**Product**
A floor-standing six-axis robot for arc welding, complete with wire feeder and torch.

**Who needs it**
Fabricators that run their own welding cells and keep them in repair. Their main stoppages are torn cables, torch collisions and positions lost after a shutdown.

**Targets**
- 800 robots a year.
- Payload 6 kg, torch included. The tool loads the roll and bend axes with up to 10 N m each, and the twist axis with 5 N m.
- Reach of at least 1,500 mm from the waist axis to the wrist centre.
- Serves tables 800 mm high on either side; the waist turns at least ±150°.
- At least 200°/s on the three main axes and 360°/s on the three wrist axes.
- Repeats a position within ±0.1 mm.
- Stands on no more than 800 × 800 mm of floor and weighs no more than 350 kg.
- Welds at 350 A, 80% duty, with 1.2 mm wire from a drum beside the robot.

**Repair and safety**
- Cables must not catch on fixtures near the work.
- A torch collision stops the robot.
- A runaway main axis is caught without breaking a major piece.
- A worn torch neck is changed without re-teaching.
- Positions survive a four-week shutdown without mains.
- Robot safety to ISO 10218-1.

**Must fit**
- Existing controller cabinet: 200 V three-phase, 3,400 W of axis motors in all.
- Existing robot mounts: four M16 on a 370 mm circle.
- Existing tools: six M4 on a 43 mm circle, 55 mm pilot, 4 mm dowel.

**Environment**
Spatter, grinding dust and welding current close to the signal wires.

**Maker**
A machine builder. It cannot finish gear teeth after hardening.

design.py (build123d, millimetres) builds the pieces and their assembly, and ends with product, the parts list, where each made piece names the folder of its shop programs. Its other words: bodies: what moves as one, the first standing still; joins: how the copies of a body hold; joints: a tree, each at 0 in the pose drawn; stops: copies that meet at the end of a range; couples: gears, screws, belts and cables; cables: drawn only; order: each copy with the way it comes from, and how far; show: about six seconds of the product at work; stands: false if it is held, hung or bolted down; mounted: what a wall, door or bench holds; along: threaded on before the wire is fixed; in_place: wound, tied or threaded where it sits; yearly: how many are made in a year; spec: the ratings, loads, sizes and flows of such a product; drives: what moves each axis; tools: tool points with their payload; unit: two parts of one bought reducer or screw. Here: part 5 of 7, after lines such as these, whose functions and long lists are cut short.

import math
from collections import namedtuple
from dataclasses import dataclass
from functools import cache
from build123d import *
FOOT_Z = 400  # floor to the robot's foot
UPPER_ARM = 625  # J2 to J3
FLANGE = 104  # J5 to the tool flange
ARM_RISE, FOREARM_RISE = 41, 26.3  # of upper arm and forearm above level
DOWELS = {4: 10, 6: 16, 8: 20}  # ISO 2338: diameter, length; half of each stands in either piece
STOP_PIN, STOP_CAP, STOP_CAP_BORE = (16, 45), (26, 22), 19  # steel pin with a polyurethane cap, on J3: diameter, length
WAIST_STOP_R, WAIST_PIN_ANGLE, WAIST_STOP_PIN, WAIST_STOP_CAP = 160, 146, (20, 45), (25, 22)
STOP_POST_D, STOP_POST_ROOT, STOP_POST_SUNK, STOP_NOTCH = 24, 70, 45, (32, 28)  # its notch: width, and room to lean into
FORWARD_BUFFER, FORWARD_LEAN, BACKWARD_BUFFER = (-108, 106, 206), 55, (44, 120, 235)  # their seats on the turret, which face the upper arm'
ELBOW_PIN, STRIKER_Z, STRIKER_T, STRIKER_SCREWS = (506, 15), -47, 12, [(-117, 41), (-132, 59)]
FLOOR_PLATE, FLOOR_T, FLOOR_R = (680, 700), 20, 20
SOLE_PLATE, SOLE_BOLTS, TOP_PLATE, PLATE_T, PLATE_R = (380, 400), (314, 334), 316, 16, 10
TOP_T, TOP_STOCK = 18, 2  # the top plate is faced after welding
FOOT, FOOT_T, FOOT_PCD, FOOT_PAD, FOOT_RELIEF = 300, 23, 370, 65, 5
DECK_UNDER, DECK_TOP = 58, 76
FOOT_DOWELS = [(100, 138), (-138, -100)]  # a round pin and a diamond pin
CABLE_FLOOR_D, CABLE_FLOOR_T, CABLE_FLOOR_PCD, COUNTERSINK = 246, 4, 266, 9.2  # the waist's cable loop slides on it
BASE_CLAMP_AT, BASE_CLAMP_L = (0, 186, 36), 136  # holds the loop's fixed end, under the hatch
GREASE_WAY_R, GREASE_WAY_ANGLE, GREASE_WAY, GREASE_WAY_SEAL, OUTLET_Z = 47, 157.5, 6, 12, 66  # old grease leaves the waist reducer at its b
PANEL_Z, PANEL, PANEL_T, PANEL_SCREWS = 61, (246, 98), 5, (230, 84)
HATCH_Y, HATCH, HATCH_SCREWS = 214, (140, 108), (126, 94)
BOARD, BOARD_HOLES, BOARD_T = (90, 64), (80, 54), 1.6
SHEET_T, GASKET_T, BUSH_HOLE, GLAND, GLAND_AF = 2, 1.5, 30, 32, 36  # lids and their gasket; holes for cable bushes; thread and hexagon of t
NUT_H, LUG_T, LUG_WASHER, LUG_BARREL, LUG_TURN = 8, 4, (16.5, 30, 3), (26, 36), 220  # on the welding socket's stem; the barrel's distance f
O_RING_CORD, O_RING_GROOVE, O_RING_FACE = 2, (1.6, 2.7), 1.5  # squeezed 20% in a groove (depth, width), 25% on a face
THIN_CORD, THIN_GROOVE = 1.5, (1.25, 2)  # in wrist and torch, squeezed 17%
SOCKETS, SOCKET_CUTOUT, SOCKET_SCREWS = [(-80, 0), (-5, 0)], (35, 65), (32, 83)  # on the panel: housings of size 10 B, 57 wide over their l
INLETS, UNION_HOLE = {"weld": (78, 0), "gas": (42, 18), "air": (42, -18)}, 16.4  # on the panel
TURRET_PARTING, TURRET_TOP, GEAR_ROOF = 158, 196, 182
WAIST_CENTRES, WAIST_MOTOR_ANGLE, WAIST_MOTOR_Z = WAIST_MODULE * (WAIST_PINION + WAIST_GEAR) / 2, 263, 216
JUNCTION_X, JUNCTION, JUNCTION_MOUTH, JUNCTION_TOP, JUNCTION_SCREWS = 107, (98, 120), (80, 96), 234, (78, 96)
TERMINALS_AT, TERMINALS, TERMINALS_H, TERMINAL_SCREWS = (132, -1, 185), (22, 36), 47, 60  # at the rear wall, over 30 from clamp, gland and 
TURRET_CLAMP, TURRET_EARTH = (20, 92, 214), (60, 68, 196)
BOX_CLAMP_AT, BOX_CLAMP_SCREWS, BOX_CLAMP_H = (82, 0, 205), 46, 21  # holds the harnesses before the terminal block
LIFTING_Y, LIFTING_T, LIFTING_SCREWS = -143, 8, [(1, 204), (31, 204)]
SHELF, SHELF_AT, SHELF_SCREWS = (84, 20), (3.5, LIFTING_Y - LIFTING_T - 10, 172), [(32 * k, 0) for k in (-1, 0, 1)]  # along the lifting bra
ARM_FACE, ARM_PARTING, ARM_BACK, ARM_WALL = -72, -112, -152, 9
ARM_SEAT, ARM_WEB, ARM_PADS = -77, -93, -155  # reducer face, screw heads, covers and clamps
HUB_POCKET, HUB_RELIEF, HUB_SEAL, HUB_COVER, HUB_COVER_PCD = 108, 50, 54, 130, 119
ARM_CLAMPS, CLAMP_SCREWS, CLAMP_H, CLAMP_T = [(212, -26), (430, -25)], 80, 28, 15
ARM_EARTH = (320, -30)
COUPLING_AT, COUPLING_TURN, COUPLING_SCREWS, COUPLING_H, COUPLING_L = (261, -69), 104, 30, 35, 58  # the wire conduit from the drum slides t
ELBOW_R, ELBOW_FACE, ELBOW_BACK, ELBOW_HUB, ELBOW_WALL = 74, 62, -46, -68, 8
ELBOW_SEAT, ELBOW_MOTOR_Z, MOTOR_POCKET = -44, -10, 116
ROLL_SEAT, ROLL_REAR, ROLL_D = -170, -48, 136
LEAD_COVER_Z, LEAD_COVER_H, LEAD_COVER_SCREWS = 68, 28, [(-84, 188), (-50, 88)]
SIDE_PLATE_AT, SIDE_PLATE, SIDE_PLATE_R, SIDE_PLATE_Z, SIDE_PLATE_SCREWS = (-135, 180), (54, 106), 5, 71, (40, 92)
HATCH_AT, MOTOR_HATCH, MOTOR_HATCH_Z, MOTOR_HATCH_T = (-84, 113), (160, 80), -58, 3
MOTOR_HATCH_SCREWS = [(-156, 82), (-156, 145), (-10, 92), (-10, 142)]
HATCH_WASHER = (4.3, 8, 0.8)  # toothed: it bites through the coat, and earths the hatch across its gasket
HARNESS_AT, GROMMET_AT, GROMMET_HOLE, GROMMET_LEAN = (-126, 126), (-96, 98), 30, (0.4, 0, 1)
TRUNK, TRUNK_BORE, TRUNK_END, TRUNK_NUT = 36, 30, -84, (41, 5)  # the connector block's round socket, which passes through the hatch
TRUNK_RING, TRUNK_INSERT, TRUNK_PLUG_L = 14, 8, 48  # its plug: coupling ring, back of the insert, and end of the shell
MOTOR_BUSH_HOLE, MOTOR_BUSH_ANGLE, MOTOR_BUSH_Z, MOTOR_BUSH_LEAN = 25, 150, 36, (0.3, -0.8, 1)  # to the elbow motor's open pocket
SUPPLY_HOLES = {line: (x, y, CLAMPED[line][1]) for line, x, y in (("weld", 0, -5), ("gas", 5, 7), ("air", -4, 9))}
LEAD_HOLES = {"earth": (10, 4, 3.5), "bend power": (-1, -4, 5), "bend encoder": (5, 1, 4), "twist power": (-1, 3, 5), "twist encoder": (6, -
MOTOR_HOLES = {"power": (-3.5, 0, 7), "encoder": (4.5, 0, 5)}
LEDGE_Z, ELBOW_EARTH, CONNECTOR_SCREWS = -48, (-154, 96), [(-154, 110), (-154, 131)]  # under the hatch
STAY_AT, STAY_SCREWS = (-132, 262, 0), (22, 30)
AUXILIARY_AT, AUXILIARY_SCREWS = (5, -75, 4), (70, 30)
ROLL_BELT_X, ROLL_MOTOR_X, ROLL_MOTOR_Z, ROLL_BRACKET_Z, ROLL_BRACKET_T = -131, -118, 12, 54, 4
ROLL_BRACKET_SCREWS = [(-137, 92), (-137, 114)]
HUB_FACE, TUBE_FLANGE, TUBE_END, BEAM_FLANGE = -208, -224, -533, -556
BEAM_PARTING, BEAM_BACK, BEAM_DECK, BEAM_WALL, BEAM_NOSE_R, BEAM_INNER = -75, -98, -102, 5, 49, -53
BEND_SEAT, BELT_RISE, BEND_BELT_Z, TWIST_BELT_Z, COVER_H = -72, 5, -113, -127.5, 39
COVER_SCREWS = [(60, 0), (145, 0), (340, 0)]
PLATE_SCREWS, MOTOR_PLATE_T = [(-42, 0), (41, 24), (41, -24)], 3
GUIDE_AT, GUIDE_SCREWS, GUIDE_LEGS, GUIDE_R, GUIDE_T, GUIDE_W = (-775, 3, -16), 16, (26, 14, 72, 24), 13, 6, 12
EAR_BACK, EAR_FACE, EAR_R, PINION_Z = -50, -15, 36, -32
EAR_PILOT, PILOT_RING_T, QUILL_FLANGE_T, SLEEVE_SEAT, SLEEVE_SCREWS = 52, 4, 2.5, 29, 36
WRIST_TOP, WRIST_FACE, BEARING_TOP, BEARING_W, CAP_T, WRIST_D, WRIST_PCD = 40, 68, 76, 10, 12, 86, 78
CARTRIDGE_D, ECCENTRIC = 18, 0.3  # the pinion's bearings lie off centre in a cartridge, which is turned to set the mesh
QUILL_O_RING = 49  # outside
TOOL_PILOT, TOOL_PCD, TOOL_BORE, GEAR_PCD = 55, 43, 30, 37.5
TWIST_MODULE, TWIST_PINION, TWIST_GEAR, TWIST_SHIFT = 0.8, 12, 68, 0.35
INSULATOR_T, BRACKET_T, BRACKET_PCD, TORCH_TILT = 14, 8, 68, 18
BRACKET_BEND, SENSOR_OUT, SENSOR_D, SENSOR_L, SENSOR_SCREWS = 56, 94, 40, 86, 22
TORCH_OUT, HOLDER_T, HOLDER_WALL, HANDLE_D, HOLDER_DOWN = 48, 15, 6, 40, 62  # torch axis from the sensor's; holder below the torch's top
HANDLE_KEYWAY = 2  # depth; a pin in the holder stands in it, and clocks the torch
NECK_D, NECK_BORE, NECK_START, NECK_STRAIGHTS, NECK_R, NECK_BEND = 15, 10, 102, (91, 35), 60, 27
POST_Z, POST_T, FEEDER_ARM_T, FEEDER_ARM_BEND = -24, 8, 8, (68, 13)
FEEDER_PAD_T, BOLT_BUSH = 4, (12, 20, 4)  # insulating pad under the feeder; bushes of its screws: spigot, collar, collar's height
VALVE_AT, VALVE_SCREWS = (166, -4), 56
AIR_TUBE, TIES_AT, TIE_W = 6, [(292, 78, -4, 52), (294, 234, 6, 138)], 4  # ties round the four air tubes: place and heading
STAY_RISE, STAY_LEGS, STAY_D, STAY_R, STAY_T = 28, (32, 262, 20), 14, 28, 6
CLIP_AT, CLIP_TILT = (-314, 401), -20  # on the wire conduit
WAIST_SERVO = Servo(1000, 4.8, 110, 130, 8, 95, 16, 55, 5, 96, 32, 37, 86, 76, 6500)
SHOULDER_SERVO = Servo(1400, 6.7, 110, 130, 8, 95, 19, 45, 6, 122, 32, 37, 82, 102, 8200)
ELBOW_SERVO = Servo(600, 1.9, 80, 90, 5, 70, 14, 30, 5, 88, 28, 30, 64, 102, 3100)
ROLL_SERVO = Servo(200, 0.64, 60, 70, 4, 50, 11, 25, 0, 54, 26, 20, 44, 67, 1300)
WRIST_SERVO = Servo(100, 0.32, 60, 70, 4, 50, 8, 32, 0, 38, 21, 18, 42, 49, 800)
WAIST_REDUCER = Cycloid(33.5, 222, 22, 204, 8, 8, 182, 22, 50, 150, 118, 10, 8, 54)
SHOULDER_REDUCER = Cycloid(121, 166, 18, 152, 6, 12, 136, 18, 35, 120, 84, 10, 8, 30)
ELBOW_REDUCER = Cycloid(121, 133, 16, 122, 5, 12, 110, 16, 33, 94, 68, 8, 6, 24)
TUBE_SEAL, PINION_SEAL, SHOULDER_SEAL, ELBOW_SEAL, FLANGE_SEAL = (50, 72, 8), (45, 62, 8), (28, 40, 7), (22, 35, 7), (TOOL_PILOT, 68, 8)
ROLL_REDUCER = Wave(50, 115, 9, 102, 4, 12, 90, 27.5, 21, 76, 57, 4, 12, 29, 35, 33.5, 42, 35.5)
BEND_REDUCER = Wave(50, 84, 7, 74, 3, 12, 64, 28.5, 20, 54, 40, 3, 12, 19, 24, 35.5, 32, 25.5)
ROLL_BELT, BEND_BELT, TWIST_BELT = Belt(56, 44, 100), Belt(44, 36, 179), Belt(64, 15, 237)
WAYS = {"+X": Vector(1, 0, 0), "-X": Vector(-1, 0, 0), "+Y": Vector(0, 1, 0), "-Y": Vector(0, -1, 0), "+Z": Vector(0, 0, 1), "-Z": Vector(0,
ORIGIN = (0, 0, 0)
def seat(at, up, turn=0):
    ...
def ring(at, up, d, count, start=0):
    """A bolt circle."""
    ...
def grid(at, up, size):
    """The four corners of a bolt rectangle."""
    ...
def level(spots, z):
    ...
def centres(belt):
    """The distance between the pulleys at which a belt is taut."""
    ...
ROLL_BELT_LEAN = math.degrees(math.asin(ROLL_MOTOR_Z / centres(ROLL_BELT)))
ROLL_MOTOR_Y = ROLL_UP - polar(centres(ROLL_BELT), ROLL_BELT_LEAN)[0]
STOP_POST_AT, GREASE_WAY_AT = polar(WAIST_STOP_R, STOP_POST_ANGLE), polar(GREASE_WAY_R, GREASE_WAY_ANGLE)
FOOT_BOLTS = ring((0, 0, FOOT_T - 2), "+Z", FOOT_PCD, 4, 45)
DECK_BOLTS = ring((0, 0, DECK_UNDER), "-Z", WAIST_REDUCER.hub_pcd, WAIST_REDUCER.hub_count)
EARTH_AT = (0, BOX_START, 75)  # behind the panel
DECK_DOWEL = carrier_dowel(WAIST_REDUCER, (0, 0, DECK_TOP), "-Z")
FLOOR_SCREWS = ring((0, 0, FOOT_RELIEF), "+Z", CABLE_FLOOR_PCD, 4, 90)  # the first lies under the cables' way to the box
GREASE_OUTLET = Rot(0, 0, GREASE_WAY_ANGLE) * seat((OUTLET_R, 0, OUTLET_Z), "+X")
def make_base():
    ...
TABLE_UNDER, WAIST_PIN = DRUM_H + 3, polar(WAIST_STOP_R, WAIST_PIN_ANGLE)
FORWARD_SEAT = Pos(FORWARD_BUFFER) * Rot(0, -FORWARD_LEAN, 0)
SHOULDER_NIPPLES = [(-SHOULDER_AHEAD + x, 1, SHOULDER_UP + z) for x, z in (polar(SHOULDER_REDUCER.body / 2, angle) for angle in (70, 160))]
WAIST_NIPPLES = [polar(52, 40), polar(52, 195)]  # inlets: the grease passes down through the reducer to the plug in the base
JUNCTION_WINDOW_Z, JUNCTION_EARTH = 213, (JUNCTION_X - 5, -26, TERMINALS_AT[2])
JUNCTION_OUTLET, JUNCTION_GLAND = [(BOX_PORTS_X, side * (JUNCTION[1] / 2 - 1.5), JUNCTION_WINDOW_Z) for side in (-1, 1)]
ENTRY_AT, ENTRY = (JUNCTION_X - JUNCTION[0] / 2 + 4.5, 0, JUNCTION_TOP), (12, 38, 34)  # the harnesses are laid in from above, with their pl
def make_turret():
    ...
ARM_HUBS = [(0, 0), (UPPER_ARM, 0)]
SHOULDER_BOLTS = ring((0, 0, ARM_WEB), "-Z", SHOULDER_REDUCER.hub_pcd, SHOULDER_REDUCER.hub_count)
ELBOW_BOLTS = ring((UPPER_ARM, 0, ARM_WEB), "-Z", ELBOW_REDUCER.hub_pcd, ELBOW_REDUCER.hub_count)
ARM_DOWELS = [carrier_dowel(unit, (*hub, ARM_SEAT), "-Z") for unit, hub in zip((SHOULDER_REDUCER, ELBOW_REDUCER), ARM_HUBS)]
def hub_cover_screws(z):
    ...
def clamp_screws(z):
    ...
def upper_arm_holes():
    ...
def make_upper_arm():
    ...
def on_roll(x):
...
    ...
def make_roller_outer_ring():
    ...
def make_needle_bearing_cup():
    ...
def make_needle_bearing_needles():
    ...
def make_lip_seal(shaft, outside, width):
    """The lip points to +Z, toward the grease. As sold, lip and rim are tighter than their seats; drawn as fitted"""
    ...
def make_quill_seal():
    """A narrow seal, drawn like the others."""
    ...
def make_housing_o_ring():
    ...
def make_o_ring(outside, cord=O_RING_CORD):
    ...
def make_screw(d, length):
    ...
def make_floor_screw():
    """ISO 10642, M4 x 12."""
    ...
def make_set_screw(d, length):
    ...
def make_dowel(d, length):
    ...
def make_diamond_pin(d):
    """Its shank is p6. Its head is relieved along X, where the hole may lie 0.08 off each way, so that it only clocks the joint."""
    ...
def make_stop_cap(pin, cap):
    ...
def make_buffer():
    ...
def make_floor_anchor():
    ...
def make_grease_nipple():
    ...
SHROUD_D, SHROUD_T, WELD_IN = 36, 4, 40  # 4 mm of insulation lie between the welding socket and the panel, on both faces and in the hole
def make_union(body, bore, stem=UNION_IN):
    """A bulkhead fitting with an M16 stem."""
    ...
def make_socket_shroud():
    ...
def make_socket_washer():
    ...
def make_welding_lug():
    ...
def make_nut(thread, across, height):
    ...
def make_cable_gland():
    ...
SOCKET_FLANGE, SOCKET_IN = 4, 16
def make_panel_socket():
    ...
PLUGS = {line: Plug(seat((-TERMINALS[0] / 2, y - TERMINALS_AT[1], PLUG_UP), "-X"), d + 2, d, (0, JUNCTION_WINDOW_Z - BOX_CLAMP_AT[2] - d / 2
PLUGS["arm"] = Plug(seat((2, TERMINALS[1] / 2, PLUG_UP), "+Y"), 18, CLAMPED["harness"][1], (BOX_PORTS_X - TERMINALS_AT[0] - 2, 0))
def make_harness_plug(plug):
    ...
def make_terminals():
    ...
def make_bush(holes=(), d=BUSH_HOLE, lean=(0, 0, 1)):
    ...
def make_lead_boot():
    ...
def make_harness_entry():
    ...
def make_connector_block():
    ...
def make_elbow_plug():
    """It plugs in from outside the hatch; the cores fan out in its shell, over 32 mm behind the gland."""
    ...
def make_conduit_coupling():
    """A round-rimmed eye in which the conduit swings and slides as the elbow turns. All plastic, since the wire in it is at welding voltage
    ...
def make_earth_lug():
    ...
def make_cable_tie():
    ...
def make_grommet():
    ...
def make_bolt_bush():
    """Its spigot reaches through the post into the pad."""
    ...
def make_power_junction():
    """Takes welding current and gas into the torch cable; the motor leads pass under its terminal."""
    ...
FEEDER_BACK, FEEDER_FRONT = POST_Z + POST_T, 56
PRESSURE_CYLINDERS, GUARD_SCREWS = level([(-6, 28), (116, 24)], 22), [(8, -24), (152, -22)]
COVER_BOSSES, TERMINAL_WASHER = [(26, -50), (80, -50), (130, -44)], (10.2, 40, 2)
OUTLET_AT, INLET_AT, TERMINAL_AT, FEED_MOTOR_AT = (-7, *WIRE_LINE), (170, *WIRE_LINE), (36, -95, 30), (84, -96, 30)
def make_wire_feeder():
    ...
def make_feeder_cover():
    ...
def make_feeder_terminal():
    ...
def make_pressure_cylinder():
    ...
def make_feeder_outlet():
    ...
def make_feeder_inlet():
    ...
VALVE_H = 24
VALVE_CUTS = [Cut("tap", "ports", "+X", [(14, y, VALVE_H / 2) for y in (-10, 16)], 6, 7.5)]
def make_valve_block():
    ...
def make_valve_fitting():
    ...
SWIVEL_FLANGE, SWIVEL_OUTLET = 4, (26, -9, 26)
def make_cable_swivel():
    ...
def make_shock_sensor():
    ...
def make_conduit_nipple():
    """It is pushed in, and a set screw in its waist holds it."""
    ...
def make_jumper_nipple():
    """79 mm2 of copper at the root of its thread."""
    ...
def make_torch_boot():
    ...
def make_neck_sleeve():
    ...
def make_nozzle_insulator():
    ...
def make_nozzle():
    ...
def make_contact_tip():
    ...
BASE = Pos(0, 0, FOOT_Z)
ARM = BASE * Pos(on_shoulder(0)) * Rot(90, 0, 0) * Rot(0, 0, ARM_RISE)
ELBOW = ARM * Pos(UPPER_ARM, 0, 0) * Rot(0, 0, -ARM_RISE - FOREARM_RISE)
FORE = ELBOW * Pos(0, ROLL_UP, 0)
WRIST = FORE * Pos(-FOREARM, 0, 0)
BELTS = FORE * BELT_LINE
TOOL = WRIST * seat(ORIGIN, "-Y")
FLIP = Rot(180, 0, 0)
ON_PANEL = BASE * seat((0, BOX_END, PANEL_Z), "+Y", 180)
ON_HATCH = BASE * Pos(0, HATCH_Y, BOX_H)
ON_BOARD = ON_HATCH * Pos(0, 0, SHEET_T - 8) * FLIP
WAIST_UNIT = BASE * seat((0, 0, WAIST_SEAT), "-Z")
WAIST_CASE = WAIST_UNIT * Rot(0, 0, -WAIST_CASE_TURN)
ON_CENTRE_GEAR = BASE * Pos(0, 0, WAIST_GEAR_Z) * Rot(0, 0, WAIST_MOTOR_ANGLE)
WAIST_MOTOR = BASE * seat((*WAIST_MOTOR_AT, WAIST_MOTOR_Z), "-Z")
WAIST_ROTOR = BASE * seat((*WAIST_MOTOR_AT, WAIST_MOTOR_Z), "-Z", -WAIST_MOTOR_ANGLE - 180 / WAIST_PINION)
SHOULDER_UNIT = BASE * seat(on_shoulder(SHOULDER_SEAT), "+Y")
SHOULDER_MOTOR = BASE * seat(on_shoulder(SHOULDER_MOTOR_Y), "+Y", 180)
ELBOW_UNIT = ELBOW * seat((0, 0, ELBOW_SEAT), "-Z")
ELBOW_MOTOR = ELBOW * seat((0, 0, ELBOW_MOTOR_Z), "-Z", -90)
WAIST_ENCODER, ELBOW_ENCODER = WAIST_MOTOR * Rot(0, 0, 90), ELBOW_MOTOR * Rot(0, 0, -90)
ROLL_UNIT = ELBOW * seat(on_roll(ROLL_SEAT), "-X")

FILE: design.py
ROLL_MOTOR = ELBOW * seat((ROLL_MOTOR_X, ROLL_MOTOR_Y, ROLL_MOTOR_Z), "-X")
ON_ROLL_BELT = ELBOW * seat(on_roll(ROLL_BELT_X), "-X", 180 + ROLL_BELT_LEAN)
ROLL_PULLEY = ON_ROLL_BELT * Rot(0, 0, pulley_turns(ROLL_BELT)[0])
ROLL_DRIVER = ON_ROLL_BELT * Pos(centres(ROLL_BELT), 0, 0) * Rot(0, 0, pulley_turns(ROLL_BELT)[1])
ON_MOTOR_HATCH = ELBOW * Pos(0, 0, MOTOR_HATCH_Z - GASKET_T - MOTOR_HATCH_T)
ON_GROMMET, ELBOW_PLUG = ON_MOTOR_HATCH * Pos(GROMMET_AT), ELBOW * seat((*HARNESS_AT, TRUNK_END), "-Z")
SUPPLY_BUSH, LEAD_BUSH = [ELBOW * seat(outlet, "+X", turn) for outlet, turn in zip(ELBOW_OUTLETS, (-50, 0))]
MOTOR_BUSH = ELBOW * MOTOR_BUSH_SEAT * Pos(0, 0, 1.4)  # its collar rests on the pocket's hollow wall
ON_TERMINALS = BASE * Pos(TERMINALS_AT)
EARTHS = {"base": BASE * seat(EARTH_AT, "+Y"), "turret": BASE * seat(JUNCTION_EARTH, "+Z", 90), "elbow": ELBOW * seat((*ELBOW_EARTH, LEDGE_Z), "-Z"),
          "table": BASE * seat(TURRET_EARTH, "+Z", 205), "upper arm": ARM * seat((*ARM_EARTH, ARM_PADS), "-Z", 180), "forearm": FORE * seat(FOREARM_EARTH, "+X", 100)}
ON_WELD_SOCKET, *ON_UNIONS = [ON_PANEL * Pos(at) for at in INLETS.values()]
WELDING_LUG = ON_WELD_SOCKET * Pos(0, 0, -SHROUD_T - NUT_H) * Rot(0, 0, LUG_TURN) * FLIP
ON_BASE_CLAMP = BASE * seat(BASE_CLAMP_AT, "-Z")
STOPS = [BASE * seat((*WAIST_PIN, TABLE_UNDER), "-Z"), ARM * Pos(*ELBOW_PIN, ARM_FACE + 2)]
BUFFERS = [BASE * seat(BACKWARD_BUFFER, "+Z"), BASE * FORWARD_SEAT]
BOX_CLAMP = BASE * seat(BOX_CLAMP_AT, "-Z", -90)
COUPLING = ARM * seat((*COUPLING_AT, ARM_PADS), "-Z", COUPLING_TURN)
SHOULDER_VENT, ELBOW_NIPPLE = [ARM * place for place in upper_arm_holes()[0].seats()]  # under the hub covers
GLANDS = [BASE * seat(JUNCTION_GLAND, "+Y"), ELBOW_PLUG * Pos(0, 0, TRUNK_PLUG_L)]
CLAMPS = [BASE * seat(TURRET_CLAMP, "-Z", 180), *(ARM * Pos(x, y, ARM_PADS) * Rot(0, 0, 90) for x, y in ARM_CLAMPS)]
JUNCTION_SEAT = ELBOW * seat(on_roll(ROLL_REAR), "+X")
BEND_UNIT = WRIST * Pos(0, 0, BEND_SEAT)
BEND_PULLEY = BELTS * Pos(0, 0, BEND_BELT_Z) * Rot(0, 0, pulley_turns(BEND_BELT)[0])
TWIST_PULLEY = BELTS * Pos(0, 0, TWIST_BELT_Z) * Rot(0, 0, pulley_turns(TWIST_BELT)[0] - 90)
MOTOR_PLATES = [BELTS * seat((p, 0, BEAM_DECK), "-Z") for p in WRIST_MOTORS]
BEND_MOTOR, TWIST_MOTOR = [place * Rot(0, 0, 90) for place in MOTOR_PLATES]  # the sockets look along the beam, to the rear
BEND_ROTOR, TWIST_ROTOR = [place * Rot(0, 0, -pulley_turns(belt)[1]) for place, belt in zip(MOTOR_PLATES, (BEND_BELT, TWIST_BELT))]
BEND_DRIVER = BEND_ROTOR * Pos(0, 0, BEAM_DECK - BEND_BELT_Z)
TWIST_DRIVER = TWIST_ROTOR * Pos(0, 0, BEAM_DECK - TWIST_BELT_Z) * FLIP
ON_QUILL = WRIST * seat((0, 0, PINION_Z), "-Z")
ON_PINION = TOOL * Pos(0, PINION_Z, 0) * Rot(0, 0, -90)
ON_CARTRIDGE = ON_PINION * Pos(0, ECCENTRIC, 0)
ON_TWIST_GEAR = TOOL * Rot(0, 0, 180 / TWIST_GEAR)
ON_FLANGE = TOOL * Pos(0, 0, FLANGE)
BRACKET = ON_FLANGE * Pos(0, 0, INSULATOR_T) * Rot(0, 0, 180)
SENSOR = BRACKET * SENSOR_SEAT
TORCH = SENSOR * Pos(TORCH_OUT, 0, SENSOR_L - HOLDER_DOWN)
NECK = TORCH * Plane((0, 0, NECK_START), (0, 0, 1), (0, -1, 0)).location
TIP = NECK * Plane(NECK_PATH @ 1, (0, 0, 1), NECK_PATH % 1).location
FEEDER = ELBOW * ON_FEEDER * Pos(0, 0, FEEDER_PAD_T)
FEEDER_OUTLET = FEEDER * seat(OUTLET_AT, "-X")
FEEDER_INLET = FEEDER * Pos(INLET_AT)
CYLINDERS = [FEEDER * seat(spot, "+Y") for spot in PRESSURE_CYLINDERS]
VALVES = ELBOW * Pos(*VALVE_AT, FEEDER_BACK)
TIES = [ELBOW * Pos(x, y, z) * Rot(0, 0, heading) for x, y, z, heading in TIES_AT]
STAY_FOOT = ELBOW * seat(STAY_AT, "+Y")
STAY = ELBOW * Pos(STAY_AT[0] + 8, STAY_AT[1] + STAY_T + STAY_D / 2, 0) * Rot(0, 180, 0)
CLIP = ELBOW * Pos(CLIP_AT) * Rot(0, 0, CLIP_TILT)
STAY_EYE = STAY * seat(STAY_PATH @ 1, "-X", -90)


# ======== Screws: for each joint, thread, length and places
# All are of class 12.9 and go in with thread locker, which also seals the plugs and those that enter a grease room.


def heads(frame, spots, up):
    return [frame * seat(spot, up) for spot in spots]


def aimed(frame, centre, spot, up="+Z"):
    """A seat on the spot, with its X pointing away from the centre."""
    return frame * Plane(spot, Vector(spot) - Vector(centre), WAYS[up]).location


def case_screws(frame, unit, length):
    return unit.screw, length, heads(frame, flange_cuts(unit)[0].spots, "+Z")


def motor_screws(frame, servo, length):
    return servo.screw, length, heads(frame, ring((0, 0, -flange_t(servo)), "-Z", servo.pcd, 4, 45), "-Z")


def plate_screws(frame, servo, thickness, length):
    return servo.screw, length, heads(frame, ring((0, 0, thickness), "+Z", servo.pcd, 4, 45), "+Z")


PINION_WASHER_Z, BONDED_T = COLLAR + PINION_L - 7, 1
WASHERS = {4: (4.3, 9, 0.8), 6: (6.4, 12, 1.6), 8: (8.4, 16, 1.6), 10: (10.5, 20, 2), 16: (17, 30, 3)}  # ISO 7089
SCREWS = {
    "pedestal": (16, 35, heads(Location(), level(SOLE_HOLES, FLOOR_T + PLATE_T), "+Z")),
    "foot": (16, 40, heads(BASE * Pos(0, 0, WASHERS[16][2]), FOOT_BOLTS, "+Z")),
    "waist carrier": (10, 35, heads(BASE, DECK_BOLTS, "-Z")),
    "cable tube": (5, 12, heads(BASE * Pos(0, 0, DECK_UNDER), cable_tube_cuts()[0].spots, "-Z")),
    **{f"{name} earth": (5, 10, [place * Pos(0, 0, 2)]) for name, place in EARTHS.items()},
    "panel": (5, 12, heads(ON_PANEL, grid((0, 0, PANEL_T), "+Z", PANEL_SCREWS), "+Z")),
    "base clamp": (5, 40, heads(ON_BASE_CLAMP, ring((0, 0, -CLAMP_H), "-Z", CLAMP_SCREWS, 2), "-Z")),
    "sockets": (4, 8, heads(ON_PANEL, socket_screws(PANEL_T + SOCKET_FLANGE), "+Z")),
    "battery hatch": (4, 8, heads(ON_HATCH, grid((0, 0, SHEET_T), "+Z", HATCH_SCREWS), "+Z")),
    "board": (3, 6, heads(ON_BOARD, grid((0, 0, BOARD_T), "+Z", BOARD_HOLES), "+Z")),
    "centre gear": (5, 20, heads(ON_CENTRE_GEAR, ring((0, 0, 10), "+Z", SLEEVE_PCD, 6), "+Z")),
    "waist case": case_screws(WAIST_CASE, WAIST_REDUCER, 35),
    "waist motor": motor_screws(WAIST_MOTOR, WAIST_SERVO, 25),
    "waist pinion": (5, 16, [WAIST_ROTOR * Pos(0, 0, PINION_WASHER_Z + 2 + BONDED_T)]),
    "junction lid": (4, 10, heads(BASE, grid((JUNCTION_X, 0, JUNCTION_TOP + GASKET_T + SHEET_T), "+Z", JUNCTION_SCREWS), "+Z")),
    "terminals": (5, 12, heads(ON_TERMINALS, ring((0, 0, 4), "+Z", TERMINAL_SCREWS, 2, 90), "+Z")),
    "lifting bracket": (6, 16, heads(BASE, [(x, LIFTING_Y - LIFTING_T, z) for x, z in LIFTING_SCREWS], "-Y")),
    "shelf": (6, 8, heads(BASE * Pos(SHELF_AT), level(SHELF_SCREWS, 0), "-Z")),
    "harness clamp": (5, 30, heads(BOX_CLAMP, ring((0, 0, -BOX_CLAMP_H), "-Z", BOX_CLAMP_SCREWS, 2), "-Z")),
    "shoulder case": case_screws(SHOULDER_UNIT, SHOULDER_REDUCER, 30),
    "shoulder motor": motor_screws(SHOULDER_MOTOR, SHOULDER_SERVO, 25),
    "shoulder input": (6, 35, [SHOULDER_MOTOR * Pos(0, 0, SHOULDER_SERVO.shaft_l + INPUT_GEAR_L + BONDED_T)]),
    "shoulder carrier": (10, 35, heads(ARM * Pos(0, 0, -WASHERS[10][2]), SHOULDER_BOLTS, "-Z")),
    "elbow carrier": (8, 30, heads(ARM * Pos(0, 0, -WASHERS[8][2]), ELBOW_BOLTS, "-Z")),
    "hub covers": (4, 10, heads(ARM, hub_cover_screws(ARM_PADS - SHEET_T), "-Z")),
    "turret clamp": (5, 40, heads(CLAMPS[0], ring((0, 0, -CLAMP_H), "-Z", CLAMP_SCREWS, 2), "-Z")),
    "cable clamps": (5, 40, heads(ARM, clamp_screws(ARM_PADS - CLAMP_H), "-Z")),
    "coupling": (5, 16, heads(COUPLING, ring((0, 0, 6), "+Z", COUPLING_SCREWS, 2, 90), "+Z")),
    "striker": (8, 25, heads(ELBOW, level(STRIKER_SCREWS, STRIKER_Z - STRIKER_T), "-Z")),
    "connector block": (4, 12, heads(ELBOW, level(CONNECTOR_SCREWS, LEDGE_Z - 4), "-Z")),
    "elbow face": (4, 8, heads(ELBOW, [FACE_SCREW], "+Z")),
    "cable tie": (3, 5, heads(ELBOW * Pos(*SIDE_PLATE_AT, SIDE_PLATE_Z), side_plate_cuts()[0].spots, "+Z")),
    "elbow case": case_screws(ELBOW_UNIT, ELBOW_REDUCER, 25),
    "elbow motor": motor_screws(ELBOW_MOTOR, ELBOW_SERVO, 16),
    "elbow input": (5, 35, [ELBOW_MOTOR * Pos(0, 0, ELBOW_SERVO.shaft_l + INPUT_GEAR_L + BONDED_T)]),
    "roll case": case_screws(ROLL_UNIT, ROLL_REDUCER, 20),
    "roll pulley": (3, 12, heads(ROLL_PULLEY, pulley_bolts(ROLL_REDUCER), "-Z")),
    "roll motor": plate_screws(ROLL_MOTOR, ROLL_SERVO, ROLL_BRACKET_T, 10),
    "roll bracket": (4, 12, heads(ELBOW, level(ROLL_BRACKET_SCREWS, ELBOW_FACE - 1 + WASHERS[4][2]), "+Z")),
    "side plate": (4, 10, heads(ELBOW, grid((*SIDE_PLATE_AT, SIDE_PLATE_Z + SHEET_T), "+Z", SIDE_PLATE_SCREWS), "+Z")),
    "lead cover": (4, 16, heads(ELBOW, level(LEAD_COVER_SCREWS, LEAD_COVER_Z + 8), "+Z")),
    "motor hatch": (4, 12, heads(ON_MOTOR_HATCH, level(MOTOR_HATCH_SCREWS, -HATCH_WASHER[2]), "-Z")),
    "power junction": (5, 16, heads(JUNCTION_SEAT, ring((0, 0, 6), "+Z", POWER_SCREWS, 2, 90), "+Z")),
    "stay": (5, 12, heads(STAY_FOOT, grid((10, 0, STAY_T), "+Z", STAY_SCREWS), "+Z")),
    "feeder arm": (8, 20, heads(ELBOW * FEEDER_ARM, grid(ORIGIN, "-Z", AUXILIARY_SCREWS), "-Z")),
    "feeder": (8, 30, heads(ELBOW, feeder_screws(POST_Z - BOLT_BUSH[2] - WASHERS[8][2]), "-Z")),
    "feeder cover": (4, 12, heads(FEEDER, level(GUARD_SCREWS, FEEDER_FRONT + 6), "+Z")),
    "valves": (4, 30, heads(ELBOW, valve_screws(FEEDER_BACK + VALVE_H), "+Z")),
    "roll hub": (4, 16, heads(ROLL_UNIT, roll_hub_cuts()[0].spots, "+Z")),
    "tube": (6, 25, heads(FORE * Pos(-WASHERS[6][2], 0, 0), TUBE_BOLTS, "-X")),
    "beam front": (6, 35, heads(FORE * Pos(BEAM_FLANGE + 1 - WASHERS[6][2] - TUBE_END, 0, 0), BEAM_BOLTS[:4], "-X")),
    "beam rear": (6, 25, heads(FORE * Pos(REAR_BOLT_X + WASHERS[6][2] - TUBE_END, 0, 0), BEAM_BOLTS[5:7], "+X")),
    "cable guide": (4, 12, heads(FORE, guide_screws(GUIDE_AT[2] + GUIDE_T), "+Z")),
    "bend case": case_screws(BEND_UNIT, BEND_REDUCER, 16),
    "bend pulley": (3, 12, heads(BEND_PULLEY, pulley_bolts(BEND_REDUCER), "-Z")),
    "bend motor": plate_screws(BEND_MOTOR, WRIST_SERVO, MOTOR_PLATE_T, 8),
    "twist motor": plate_screws(TWIST_MOTOR, WRIST_SERVO, MOTOR_PLATE_T, 8),
    "motor plates": (4, 12, heads(FORE, motor_plate_screws(BEAM_DECK - MOTOR_PLATE_T), "-Z")),
    "belt cover": (4, 40, heads(BELTS, level(COVER_SCREWS, BEAM_DECK + 7 - COVER_H), "-Z")),
    "ear": (3, 35, heads(WRIST, ear_screws(EAR_SCREW_Z), "+Z")),

    "cable sleeve": (3, 6, heads(TOOL, ring((0, 0, WRIST_FACE - 18), "+Z", SLEEVE_SCREWS, 2), "+Z")),
    "seal cap": (3, 30, heads(TOOL, CAP_BOLTS, "+Z")),
    "grease plugs": (4, 8, [WRIST * cut.seats()[0] for cut in wrist_body_holes()[1:]]),
    "spatter guard": (3, 5, [TOOL * cut.seats()[0] for cut in seal_cap_holes()]),
    "twist gear": (3, 20, heads(ON_TWIST_GEAR, GEAR_BOLTS, "-Z")),
    "insulator": (4, 16, heads(ON_FLANGE, INSULATOR_BOLTS, "+Z")),
    "torch bracket": (5, 25, heads(BRACKET, ring((0, 0, BRACKET_T + SWIVEL_FLANGE), "+Z", BRACKET_PCD, 4, 45), "+Z")),
    "shock sensor": (5, 16, heads(SENSOR, ring((0, 0, -BRACKET_T), "-Z", SENSOR_SCREWS, 2, 90), "-Z")),
    "torch holder": (5, 25, heads(SENSOR, ring((0, 0, SENSOR_L + HOLDER_T), "+Z", SENSOR_SCREWS, 2, 90), "+Z")),
    "holder pinch": (6, 25, heads(SENSOR * Pos(0, 0, SENSOR_L), torch_holder_holes()[0].spots, "+X")),
    "neck pinch": (4, 14, heads(TORCH, NECK_SCREWS, "+Y")),
}
# Dowels: for each joint, diameter and places; they go in from +Z
PINNED = {
    "foot": (8, heads(BASE, level(FOOT_DOWELS[:1], 0), "+Z")),
    "tube": (6, heads(FORE, [(HUB_FACE, *HUB_DOWEL)], "-X")),
    "beam": (6, heads(FORE, [(TUBE_END, *BEAM_DOWEL)], "-X")),
    "insulator": (4, heads(ON_FLANGE, [(*DOWEL_AT, -1)], "+Z")),
    "torch bracket": (4, heads(BRACKET, level(BRACKET_DOWELS[:1], 0), "+Z")),
    "shock sensor": (4, heads(SENSOR, level(SENSOR_DOWELS[:1], 0), "+Z")),
    "torch holder": (4, heads(SENSOR, level(SENSOR_DOWELS[:1], SENSOR_L), "-Z")),
    "torch handle": (4, [TORCH * seat(round_the_head(TORCH_HEAD - 5, side), side) for side in ("-X", "-Y")]),
}
# Diamond pins, likewise: each clocks a joint that a pilot or a round dowel centres
CLOCKED = {
    "foot": (8, [aimed(BASE, *level(FOOT_DOWELS, 0))]),
    "waist": (8, [aimed(BASE, (0, 0, DECK_TOP), DECK_DOWEL)]),
    "upper arm": (8, [aimed(ARM, hub, spot) for hub, spot in zip(level(ARM_HUBS, ARM_SEAT), ARM_DOWELS)]),
    "torch bracket": (4, [aimed(BRACKET, *level(BRACKET_DOWELS, 0))]),
    "shock sensor": (4, [aimed(SENSOR, *level(SENSOR_DOWELS, 0))]),
    "torch holder": (4, [aimed(SENSOR, *level(SENSOR_DOWELS, SENSOR_L), "-Z")]),
}
DIAMOND_PINS = {8: "Diamond pin", 4: "Diamond pin 4"}


def dowels(d):
    dowel = make_dowel(d, DOWELS[d])
    return [place * Pos(0, 0, -DOWELS[d] / 2) * dowel for size, places in PINNED.values() if size == d for place in places]


def diamond_pins(d):
    diamond = make_diamond_pin(d)
    return [place * Pos(0, 0, -DOWELS[d] / 2) * diamond for size, places in CLOCKED.values() if size == d for place in places]


def dowels_of(*joints):
    """The names of the round and the diamond pins that locate these joints."""
    kinds = [(f"Dowel {d}", d, PINNED) for d in DOWELS] + [(name, d, CLOCKED) for d, name in DIAMOND_PINS.items()]
    return [f"{name}-{k + 1}" for name, d, table in kinds for k, joint in enumerate(joint for joint, (size, places) in table.items() if size == d for _ in places) if joint in joints]


def screws(d, length):
    return [place * make_screw(d, length) for size, reach, places in SCREWS.values() if (size, reach) == (d, length) for place in places]


def under(washer, *joints):
    """A washer under the head of each screw of these joints."""
    return [place * FLIP * washer for joint in joints for place in SCREWS[joint][2]]


def screws_of(*joints):
    """The names of the copies that fasten these joints."""
    counted, names = {}, []
    for joint, (d, length, places) in SCREWS.items():
        first = counted.get((d, length), 0)
        counted[d, length] = first + len(places)
        names += [f"Screw M{d}x{length}-{first + k + 1}" for k in range(len(places)) if joint in joints]
    return names


if __name__ == "__main__":
    hub_cover, cable_clamp, motor_plate, floor_screw = make_hub_cover(), make_cable_clamp(), make_motor_plate(), make_floor_screw()
    wrist_case, wrist_rotor, wrist_brake, wrist_encoder = (make(WRIST_SERVO) for make in (make_servo_case, make_servo_rotor, make_servo_brake, make_servo_encoder))
    anchor, nipple, standoff, socket, union_nut = make_floor_anchor(), make_grease_nipple(), make_ring(3, 4.2, 8), make_panel_socket(), make_nut(16, 24, NUT_H)
    earth_lug, lock_washer, gland, hub_o_ring, setting_ring = make_earth_lug(), make_ring(5.3, 10, 1), make_cable_gland(), make_o_ring(HUB_SEAL), make_ring(*SETTING_RING)
    hatch_washer = make_ring(*HATCH_WASHER)
    hose_union, cylinder, inner_ring, outer_ring = make_union(13, 5), make_pressure_cylinder(), make_ring(6, 8.9, SMALL_BEARING_W), make_ring(9, 15, SMALL_BEARING_W)
    set_m3, set_m4, long_m4, set_m6 = make_set_screw(3, 3), make_set_screw(4, 5), make_set_screw(4, 10), make_set_screw(6, 6)
    tube_bush, bolt_bush, cable_tie, buffer, valve_fitting = make_tube_bush(), make_bolt_bush(), make_cable_tie(), make_buffer(), make_valve_fitting()
    small_bearings = [ON_QUILL * Pos(0, 0, z) for z in QUILL_BEARINGS] + [ON_PINION * Pos(0, 0, PINION_BEARINGS[0])]
    setting_rings = [small_bearings[0] * FLIP, small_bearings[1] * Pos(0, 0, SMALL_BEARING_W), small_bearings[2] * FLIP]
    assembly = Compound(children=[
        Location() * make_floor_plate(),  # Floor plate-1
        *[Pos(x, y, FLOOR_T) * anchor for x, y in ANCHORED],  # Floor anchor
        Pos(0, 0, FLOOR_T) * make_pedestal_sole(),  # Pedestal sole-1
        Pos(0, 0, FLOOR_T + PLATE_T) * make_pedestal_column(),  # Pedestal column-1
        Pos(0, 0, FOOT_Z - TOP_T) * make_pedestal_top(),  # Pedestal top-1
        BASE * make_base(),  # Base-1
        BASE * Pos(*STOP_POST_AT, STOP_POST_ROOT) * make_stop_post(),  # Stop post-1
        BASE * Pos(0, 0, FOOT_RELIEF - CABLE_FLOOR_T) * make_cable_floor(),  # Cable floor-1
        *[place * floor_screw for place in heads(BASE * Pos(0, 0, 0.12 - CABLE_FLOOR_T), FLOOR_SCREWS, "-Z")],  # Floor screw
        ON_BASE_CLAMP * make_base_clamp(),  # Base clamp-1
        BASE * Pos(*GREASE_WAY_AT, DECK_TOP - O_RING_FACE / 2) * make_o_ring(GREASE_WAY_SEAL),  # Outlet O-ring-1
        BASE * GREASE_OUTLET * Pos(0, 0, -0.5) * make_set_screw(10, 10),  # Outlet plug-1
        *under(make_ring(*WASHERS[16]), "foot"),  # Washer M16
        BASE * Pos(0, 0, DECK_UNDER) * make_cable_tube(),  # Cable tube-1
        *[BASE * seat((0, 0, DECK_UNDER + z), up) * tube_bush for z, up in zip(TUBE_ENDS, ("-Z", "+Z"))],  # Tube bush
        *[place * hub_o_ring for place in (BASE * Pos(0, 0, DECK_UNDER + TUBE_O_RING_Z), *heads(ARM, level(ARM_HUBS, ARM_SEAT - O_RING_FACE / 2), "+Z"))],  # Carrier O-ring
        *[place * Pos(0, 0, 1) * earth_lug for place in EARTHS.values()],  # Earth lug
        *[place * lock_washer for place in EARTHS.values()],  # Lock washer
        *[place * hatch_washer for place in heads(ON_MOTOR_HATCH, level(MOTOR_HATCH_SCREWS, 0), "-Z")],  # Hatch washer
        ON_PANEL * make_connector_panel(),  # Connector panel-1
        *[ON_PANEL * Pos(x, y, PANEL_T) * socket for x, y in SOCKETS],  # Panel socket
        ON_WELD_SOCKET * Pos(0, 0, PANEL_T + SHROUD_T) * make_union(23, 13, WELD_IN),  # Welding socket-1
        ON_WELD_SOCKET * Pos(0, 0, PANEL_T) * make_socket_shroud(),  # Socket shroud-1
        ON_WELD_SOCKET * FLIP * make_socket_washer(),  # Socket washer-1
        *[place * Pos(0, 0, PANEL_T) * hose_union for place in ON_UNIONS],  # Hose union
        *[place * FLIP * union_nut for place in (ON_WELD_SOCKET * Pos(0, 0, -SHROUD_T), *ON_UNIONS, ON_WELD_SOCKET * Pos(0, 0, -SHROUD_T - NUT_H - LUG_T - LUG_WASHER[2]))],  # Union nut
        WELDING_LUG * make_welding_lug(),  # Welding lug-1
        WELDING_LUG * Pos(0, 0, LUG_T) * make_ring(*LUG_WASHER),  # Lug washer-1
        ON_HATCH * make_battery_hatch(),  # Battery hatch-1
        *[ON_HATCH * Pos(spot) * FLIP * standoff for spot in grid((0, 0, SHEET_T), "+Z", BOARD_HOLES)],  # Standoff
        ON_BOARD * make_battery_board(),  # Battery board-1
        WAIST_UNIT * make_cycloid_carrier(WAIST_REDUCER),  # Waist reducer carrier-1
        WAIST_CASE * make_cycloid_case(WAIST_REDUCER),  # Waist reducer case-1
        WAIST_UNIT * Rot(0, 0, -WAIST_MOTOR_ANGLE) * make_waist_input_sleeve(),  # Waist reducer input-1
        WAIST_UNIT * Pos(0, 0, O_RING_Z) * make_o_ring(WAIST_REDUCER.body),  # Waist O-ring-1
        ON_CENTRE_GEAR * make_centre_gear(),  # Centre gear-1
        BASE * make_turret(),  # Turret-1
        BASE * Pos(0, 0, GEAR_ROOF + 8) * FLIP * make_lip_seal(*TUBE_SEAL),  # Tube seal-1
        WAIST_MOTOR * make_servo_case(WAIST_SERVO),  # Waist motor case-1
        WAIST_ROTOR * make_servo_rotor(WAIST_SERVO),  # Waist motor rotor-1
        WAIST_MOTOR * make_servo_brake(WAIST_SERVO),  # Waist motor brake-1
        WAIST_ENCODER * make_servo_encoder(WAIST_SERVO),  # Waist motor encoder-1
        WAIST_ROTOR * Pos(0, 0, COLLAR + PINION_L) * FLIP * make_waist_pinion(),  # Waist pinion-1
        WAIST_ROTOR * Pos(0, 0, PINION_WASHER_Z) * make_ring(5.3, 25, 2),  # Pinion washer-1
        *under(make_ring(5.7, 10, BONDED_T), "waist pinion", "elbow input"),  # Bonded seal M5
        *under(make_ring(6.7, 11, BONDED_T), "shoulder input"),  # Bonded seal M6
        WAIST_MOTOR * Pos(0, 0, 6) * make_lip_seal(*PINION_SEAL),  # Pinion seal-1
        BASE * Pos(JUNCTION_X, 0, JUNCTION_TOP) * make_lid_gasket(),  # Lid gasket-1
        BASE * Pos(JUNCTION_X, 0, JUNCTION_TOP + GASKET_T) * make_junction_lid(),  # Junction lid-1
        ON_TERMINALS * make_terminals(),  # Terminal block-1
        ON_TERMINALS * PLUGS["power"].seat * make_harness_plug(PLUGS["power"]),  # Power plug-1
        ON_TERMINALS * PLUGS["signal"].seat * make_harness_plug(PLUGS["signal"]),  # Signal plug-1
        ON_TERMINALS * PLUGS["arm"].seat * make_harness_plug(PLUGS["arm"]),  # Arm plug-1
        BASE * Pos(ENTRY_AT) * make_harness_entry(),  # Harness entry-1
        BOX_CLAMP * make_harness_clamp(),  # Harness clamp-1
        BASE * seat(JUNCTION_OUTLET, "-Y") * make_lead_boot(),  # Lead boot-1
        STOPS[0] * Pos(0, 0, STOP_CAP_BORE - WAIST_STOP_PIN[1]) * make_dowel(*WAIST_STOP_PIN),  # Waist stop pin-1
        STOPS[0] * make_stop_cap(WAIST_STOP_PIN, WAIST_STOP_CAP),  # Waist stop cap-1
        STOPS[1] * Pos(0, 0, STOP_CAP_BORE - STOP_PIN[1]) * make_dowel(*STOP_PIN),  # Stop pin-1
        STOPS[1] * make_stop_cap(STOP_PIN, STOP_CAP),  # Stop cap-1
        *[place * buffer for place in BUFFERS],  # Buffer
        BASE * seat((0, LIFTING_Y, 0), "-Y") * make_lifting_bracket(),  # Lifting bracket-1
        BASE * Pos(SHELF_AT) * make_bracket_shelf(),  # Bracket shelf-1
        *[place * nipple for place in heads(BASE, SHOULDER_NIPPLES, "-Y") + heads(BASE, level(WAIST_NIPPLES, TURRET_TOP - 2), "+Z") + [ELBOW_NIPPLE]],  # Grease nipple
        SHOULDER_UNIT * make_cycloid_case(SHOULDER_REDUCER),  # Shoulder reducer case-1
        SHOULDER_UNIT * Rot(0, 0, -ARM_RISE) * make_cycloid_carrier(SHOULDER_REDUCER),  # Shoulder reducer carrier-1
        SHOULDER_MOTOR * make_input_gear(SHOULDER_REDUCER, SHOULDER_SERVO),  # Shoulder reducer input-1
        SHOULDER_UNIT * Pos(0, 0, O_RING_Z) * make_o_ring(SHOULDER_REDUCER.body),  # Shoulder O-ring-1
        SHOULDER_MOTOR * Pos(0, 0, 8) * make_lip_seal(*SHOULDER_SEAL),  # Shoulder seal-1
        SHOULDER_MOTOR * make_servo_case(SHOULDER_SERVO),  # Shoulder motor case-1
        SHOULDER_MOTOR * make_servo_rotor(SHOULDER_SERVO),  # Shoulder motor rotor-1
        SHOULDER_MOTOR * make_servo_brake(SHOULDER_SERVO),  # Shoulder motor brake-1
        SHOULDER_MOTOR * make_servo_encoder(SHOULDER_SERVO),  # Shoulder motor encoder-1
        ARM * make_upper_arm(),  # Upper arm-1
        *[place * hub_cover for place in heads(ARM, level(ARM_HUBS, ARM_PADS), "-Z")],  # Hub cover
        *under(make_ring(*WASHERS[10]), "shoulder carrier"),  # Washer M10
        *under(make_ring(*WASHERS[8]), "elbow carrier", "feeder"),  # Washer M8
        *[place * cable_clamp for place in CLAMPS],  # Cable clamp
        COUPLING * make_conduit_coupling(),  # Conduit coupling-1
        ELBOW * make_elbow_housing(),  # Elbow housing-1
        ELBOW * Pos(0, 0, STRIKER_Z - STRIKER_T) * make_elbow_striker(),  # Elbow striker-1
        ELBOW * make_connector_block(),  # Connector block-1
        ELBOW_UNIT * make_cycloid_case(ELBOW_REDUCER),  # Elbow reducer case-1
        ARM * seat((UPPER_ARM, 0, ELBOW_SEAT), "-Z") * make_cycloid_carrier(ELBOW_REDUCER),  # Elbow reducer carrier-1
        ELBOW_MOTOR * make_input_gear(ELBOW_REDUCER, ELBOW_SERVO),  # Elbow reducer input-1
        ELBOW_UNIT * Pos(0, 0, O_RING_Z) * make_o_ring(ELBOW_REDUCER.body),  # Elbow O-ring-1
        ELBOW_MOTOR * Pos(0, 0, 6) * make_lip_seal(*ELBOW_SEAL),  # Elbow seal-1
        ELBOW_MOTOR * make_servo_case(ELBOW_SERVO),  # Elbow motor case-1
        ELBOW_MOTOR * make_servo_rotor(ELBOW_SERVO),  # Elbow motor rotor-1
        ELBOW_MOTOR * make_servo_brake(ELBOW_SERVO),  # Elbow motor brake-1
        ELBOW_ENCODER * make_servo_encoder(ELBOW_SERVO),  # Elbow motor encoder-1
        ROLL_UNIT * make_wave_housing(ROLL_REDUCER),  # Roll reducer case-1
        ROLL_UNIT * make_wave_output(ROLL_REDUCER),  # Roll reducer carrier-1
        ROLL_UNIT * Rot(0, 0, 180 + ROLL_BELT_LEAN + pulley_turns(ROLL_BELT)[0]) * make_wave_input(ROLL_REDUCER),  # Roll reducer input-1
        ROLL_PULLEY * make_reducer_pulley(ROLL_BELT, ROLL_REDUCER),  # Roll pulley-1
        ON_ROLL_BELT * make_belt(ROLL_BELT),  # Roll belt-1
        ROLL_DRIVER * make_motor_pulley(ROLL_BELT, ROLL_SERVO),  # Roll motor pulley-1
        ROLL_MOTOR * make_servo_case(ROLL_SERVO),  # Roll motor case-1
        ROLL_DRIVER * Pos(0, 0, ROLL_BELT_X - ROLL_MOTOR_X) * make_servo_rotor(ROLL_SERVO),  # Roll motor rotor-1
        ROLL_MOTOR * make_servo_brake(ROLL_SERVO),  # Roll motor brake-1
        ROLL_MOTOR * make_servo_encoder(ROLL_SERVO),  # Roll motor encoder-1
        ROLL_MOTOR * Rot(0, 0, -90) * make_roll_bracket(),  # Roll bracket-1
        *under(make_ring(*WASHERS[4]), "roll bracket"),  # Washer M4
        JUNCTION_SEAT * FLIP * make_roll_liner(),  # Roll liner-1
        JUNCTION_SEAT * make_power_junction(),  # Power junction-1
        ELBOW * Pos(*SIDE_PLATE_AT, SIDE_PLATE_Z) * make_side_plate(),  # Side plate-1
        ELBOW * Pos(0, 0, LEAD_COVER_Z) * make_lead_cover(),  # Lead cover-1
        ON_MOTOR_HATCH * make_motor_hatch(),  # Motor hatch-1
        ON_MOTOR_HATCH * Pos(0, 0, MOTOR_HATCH_T) * make_hatch_gasket(),  # Hatch gasket-1
        ON_GROMMET * make_grommet(),  # Grommet-1
        SUPPLY_BUSH * make_bush(SUPPLY_HOLES.values()),  # Cable bush-1

        LEAD_BUSH * make_bush(LEAD_HOLES.values()),  # Lead bush-1
        MOTOR_BUSH * make_bush(MOTOR_HOLES.values(), MOTOR_BUSH_HOLE, MOTOR_BUSH_LEAN),  # Motor bush-1
        *[place * gland for place in GLANDS],  # Cable gland
        ON_MOTOR_HATCH * Pos(HARNESS_AT) * FLIP * make_nut(TRUNK, *TRUNK_NUT),  # Socket nut-1
        ELBOW_PLUG * make_elbow_plug(),  # Elbow plug-1
        ROLL_UNIT * make_liner_bush(),  # Liner bush-1
        ROLL_UNIT * make_roll_hub(),  # Roll hub-1
        FORE * make_forearm_tube(),  # Forearm tube-1
        FORE * make_front_forearm(),  # Front forearm-1
        *under(make_ring(*WASHERS[6]), "tube", "beam front", "beam rear"),  # Washer M6
        FORE * Pos(GUIDE_AT) * seat((0, GUIDE_LEGS[0] / 2, GUIDE_T / 2), "-X", 180) * make_cable_guide(),  # Cable guide-1
        BELTS * Pos(0, 0, BEAM_DECK) * make_belt_cover(),  # Belt cover-1
        *[place * motor_plate for place in MOTOR_PLATES],  # Motor plate
        *[place * wrist_case for place in (BEND_MOTOR, TWIST_MOTOR)],  # Wrist motor case
        *[place * wrist_rotor for place in (BEND_ROTOR, TWIST_ROTOR)],  # Wrist motor rotor
        *[place * wrist_brake for place in (BEND_MOTOR, TWIST_MOTOR)],  # Wrist motor brake
        *[place * wrist_encoder for place in (BEND_MOTOR, TWIST_MOTOR)],  # Wrist motor encoder
        BEND_DRIVER * make_motor_pulley(BEND_BELT, WRIST_SERVO),  # Bend motor pulley-1
        TWIST_DRIVER * make_motor_pulley(TWIST_BELT, WRIST_SERVO),  # Twist motor pulley-1
        BELTS * Pos(0, 0, BEND_BELT_Z) * make_belt(BEND_BELT),  # Bend belt-1
        BELTS * Pos(0, 0, TWIST_BELT_Z) * make_belt(TWIST_BELT),  # Twist belt-1
        BEND_PULLEY * make_reducer_pulley(BEND_BELT, BEND_REDUCER),  # Bend pulley-1
        TWIST_PULLEY * make_twist_pulley(),  # Twist pulley-1
        BEND_UNIT * make_wave_housing(BEND_REDUCER),  # Bend reducer case-1
        BEND_UNIT * make_wave_output(BEND_REDUCER),  # Bend reducer carrier-1
        BEND_PULLEY * Pos(0, 0, BEND_SEAT - BEND_BELT_Z) * make_wave_input(BEND_REDUCER),  # Bend reducer input-1
        WRIST * make_wrist_body(),  # Wrist body-1
        WRIST * Pos(0, 0, BEND_OUTPUT) * make_pilot_ring(),  # Pilot ring-1
        ON_QUILL * make_quill(),  # Quill-1
        ON_QUILL * Pos(0, 0, QUILL_SEAL_Z) * FLIP * make_quill_seal(),  # Quill seal-1
        WRIST * Pos(0, 0, EAR_SEAT + THIN_GROOVE[0] / 2) * make_o_ring(QUILL_O_RING, THIN_CORD),  # Quill O-ring-1
        ON_QUILL * make_cross_shaft(),  # Cross shaft-1
        *[place * inner_ring for place in small_bearings],  # Bearing inner ring
        *[place * outer_ring for place in small_bearings],  # Bearing outer ring
        *[place * setting_ring for place in setting_rings],  # Setting ring
        ON_QUILL * make_bevel_pinion(),  # Bevel pinion-1
        ON_PINION * make_bevel_wheel(),  # Bevel wheel-1
        ON_PINION * make_twist_pinion(),  # Twist pinion-1
        ON_CARTRIDGE * make_pinion_cartridge(),  # Pinion cartridge-1
        ON_PINION * Pos(0, 0, PINION_BEARINGS[1]) * make_needle_bearing_cup(),  # Needle bearing cup-1
        ON_PINION * Pos(0, 0, PINION_BEARINGS[1]) * make_needle_bearing_needles(),  # Needle bearing needles-1
        ON_TWIST_GEAR * make_twist_gear(),  # Twist gear-1
        TOOL * make_bearing_housing(),  # Bearing housing-1
        TOOL * Pos(0, 0, WRIST_FACE - THIN_GROOVE[0] / 2) * make_housing_o_ring(),  # Housing O-ring-1
        TOOL * Pos(0, 0, BEARING_TOP) * make_roller_outer_ring(),  # Twist bearing outer ring-1
        TOOL * Pos(0, 0, BEARING_TOP) * make_roller_inner_ring(),  # Twist bearing inner ring-1
        TOOL * make_seal_cap(),  # Seal cap-1
        TOOL * Pos(0, 0, CAP_END - 0.5) * FLIP * make_lip_seal(*FLANGE_SEAL),  # Flange seal-1
        TOOL * make_tool_flange(),  # Tool flange-1
        TOOL * make_cable_sleeve(),  # Cable sleeve-1
        TOOL * Pos(0, 0, SLEEVE_O_RING_Z) * make_o_ring(TOOL_BORE, THIN_CORD),  # Sleeve O-ring-1
        TOOL * Pos(0, 0, SPIGOT_O_RING_Z) * make_o_ring(SLEEVE_SEAT, THIN_CORD),  # Spigot O-ring-1
        ON_FLANGE * make_insulator(),  # Insulator-1
        BRACKET * make_torch_bracket(),  # Torch bracket-1
        BRACKET * Pos(0, 0, BRACKET_T) * make_cable_swivel(),  # Cable swivel-1
        SENSOR * make_shock_sensor(),  # Shock sensor-1
        SENSOR * Pos(0, 0, SENSOR_L) * make_torch_holder(),  # Torch holder-1
        TORCH * make_torch_handle(),  # Torch handle-1
        TORCH * seat((HANDLE_D / 2 - HANDLE_KEYWAY + 0.2, 0, HOLDER_DOWN + HOLDER_T / 2), "+X") * make_dowel(4, KEY_L),  # Handle key-1
        TORCH * make_torch_body(),  # Torch body-1
        TORCH * make_conduit_nipple(),  # Conduit nipple-1
        TORCH * Pos(0, 0, CONDUIT_O_RING_Z) * make_o_ring(WIRE_BORE, THIN_CORD),  # Conduit O-ring-1
        TORCH * seat((JUMPER_OUT, 0, 0), "-Z", 30) * make_jumper_nipple(),  # Jumper nipple-1
        TORCH * make_torch_boot(),  # Torch boot-1
        TORCH * Pos(0, 0, NECK_O_RING_Z) * make_o_ring(NOSE.d, THIN_CORD),  # Neck O-ring-1
        TORCH * make_neck_plug(),  # Neck plug-1
        TORCH * seat((0, PLUG_D / 2 - KEY_L, KEY_Z), "+Y") * make_dowel(4, KEY_L),  # Neck key-1
        NECK * make_torch_neck(),  # Torch neck-1
        NECK * Pos(PLUG_END - NECK_START, 0, 0) * make_neck_sleeve(),  # Neck sleeve-1
        TIP * make_diffuser(),  # Diffuser-1
        TIP * make_nozzle_insulator(),  # Nozzle insulator-1
        TIP * make_nozzle(),  # Nozzle-1
        TIP * Pos(0, 0, DIFFUSER_L) * make_contact_tip(),  # Contact tip-1
        ELBOW * FEEDER_ARM * make_feeder_arm(),  # Feeder arm-1
        ELBOW * Pos(0, 0, POST_Z) * make_feeder_post(),  # Feeder post-1
        FEEDER * Pos(0, 0, FEEDER_BACK - FEEDER_PAD_T) * make_feeder_pad(),  # Feeder pad-1
        *[place * bolt_bush for place in heads(ELBOW, feeder_screws(POST_Z), "-Z")],  # Bolt bush
        FEEDER * make_wire_feeder(),  # Wire feeder-1
        FEEDER * Pos(0, 0, FEEDER_FRONT) * make_feeder_cover(),  # Feeder cover-1
        FEEDER * Pos(TERMINAL_AT) * make_ring(*TERMINAL_WASHER),  # Terminal washer-1
        FEEDER * Pos(TERMINAL_AT) * Pos(0, 0, TERMINAL_WASHER[2]) * make_feeder_terminal(),  # Feeder terminal-1
        *[place * cylinder for place in CYLINDERS],  # Pressure cylinder
        FEEDER_OUTLET * make_feeder_outlet(),  # Feeder outlet-1
        FEEDER_INLET * make_feeder_inlet(),  # Feeder inlet-1
        VALVES * make_valve_block(),  # Valve block-1
        *[VALVES * place * valve_fitting for place in VALVE_CUTS[0].seats()],  # Valve fitting
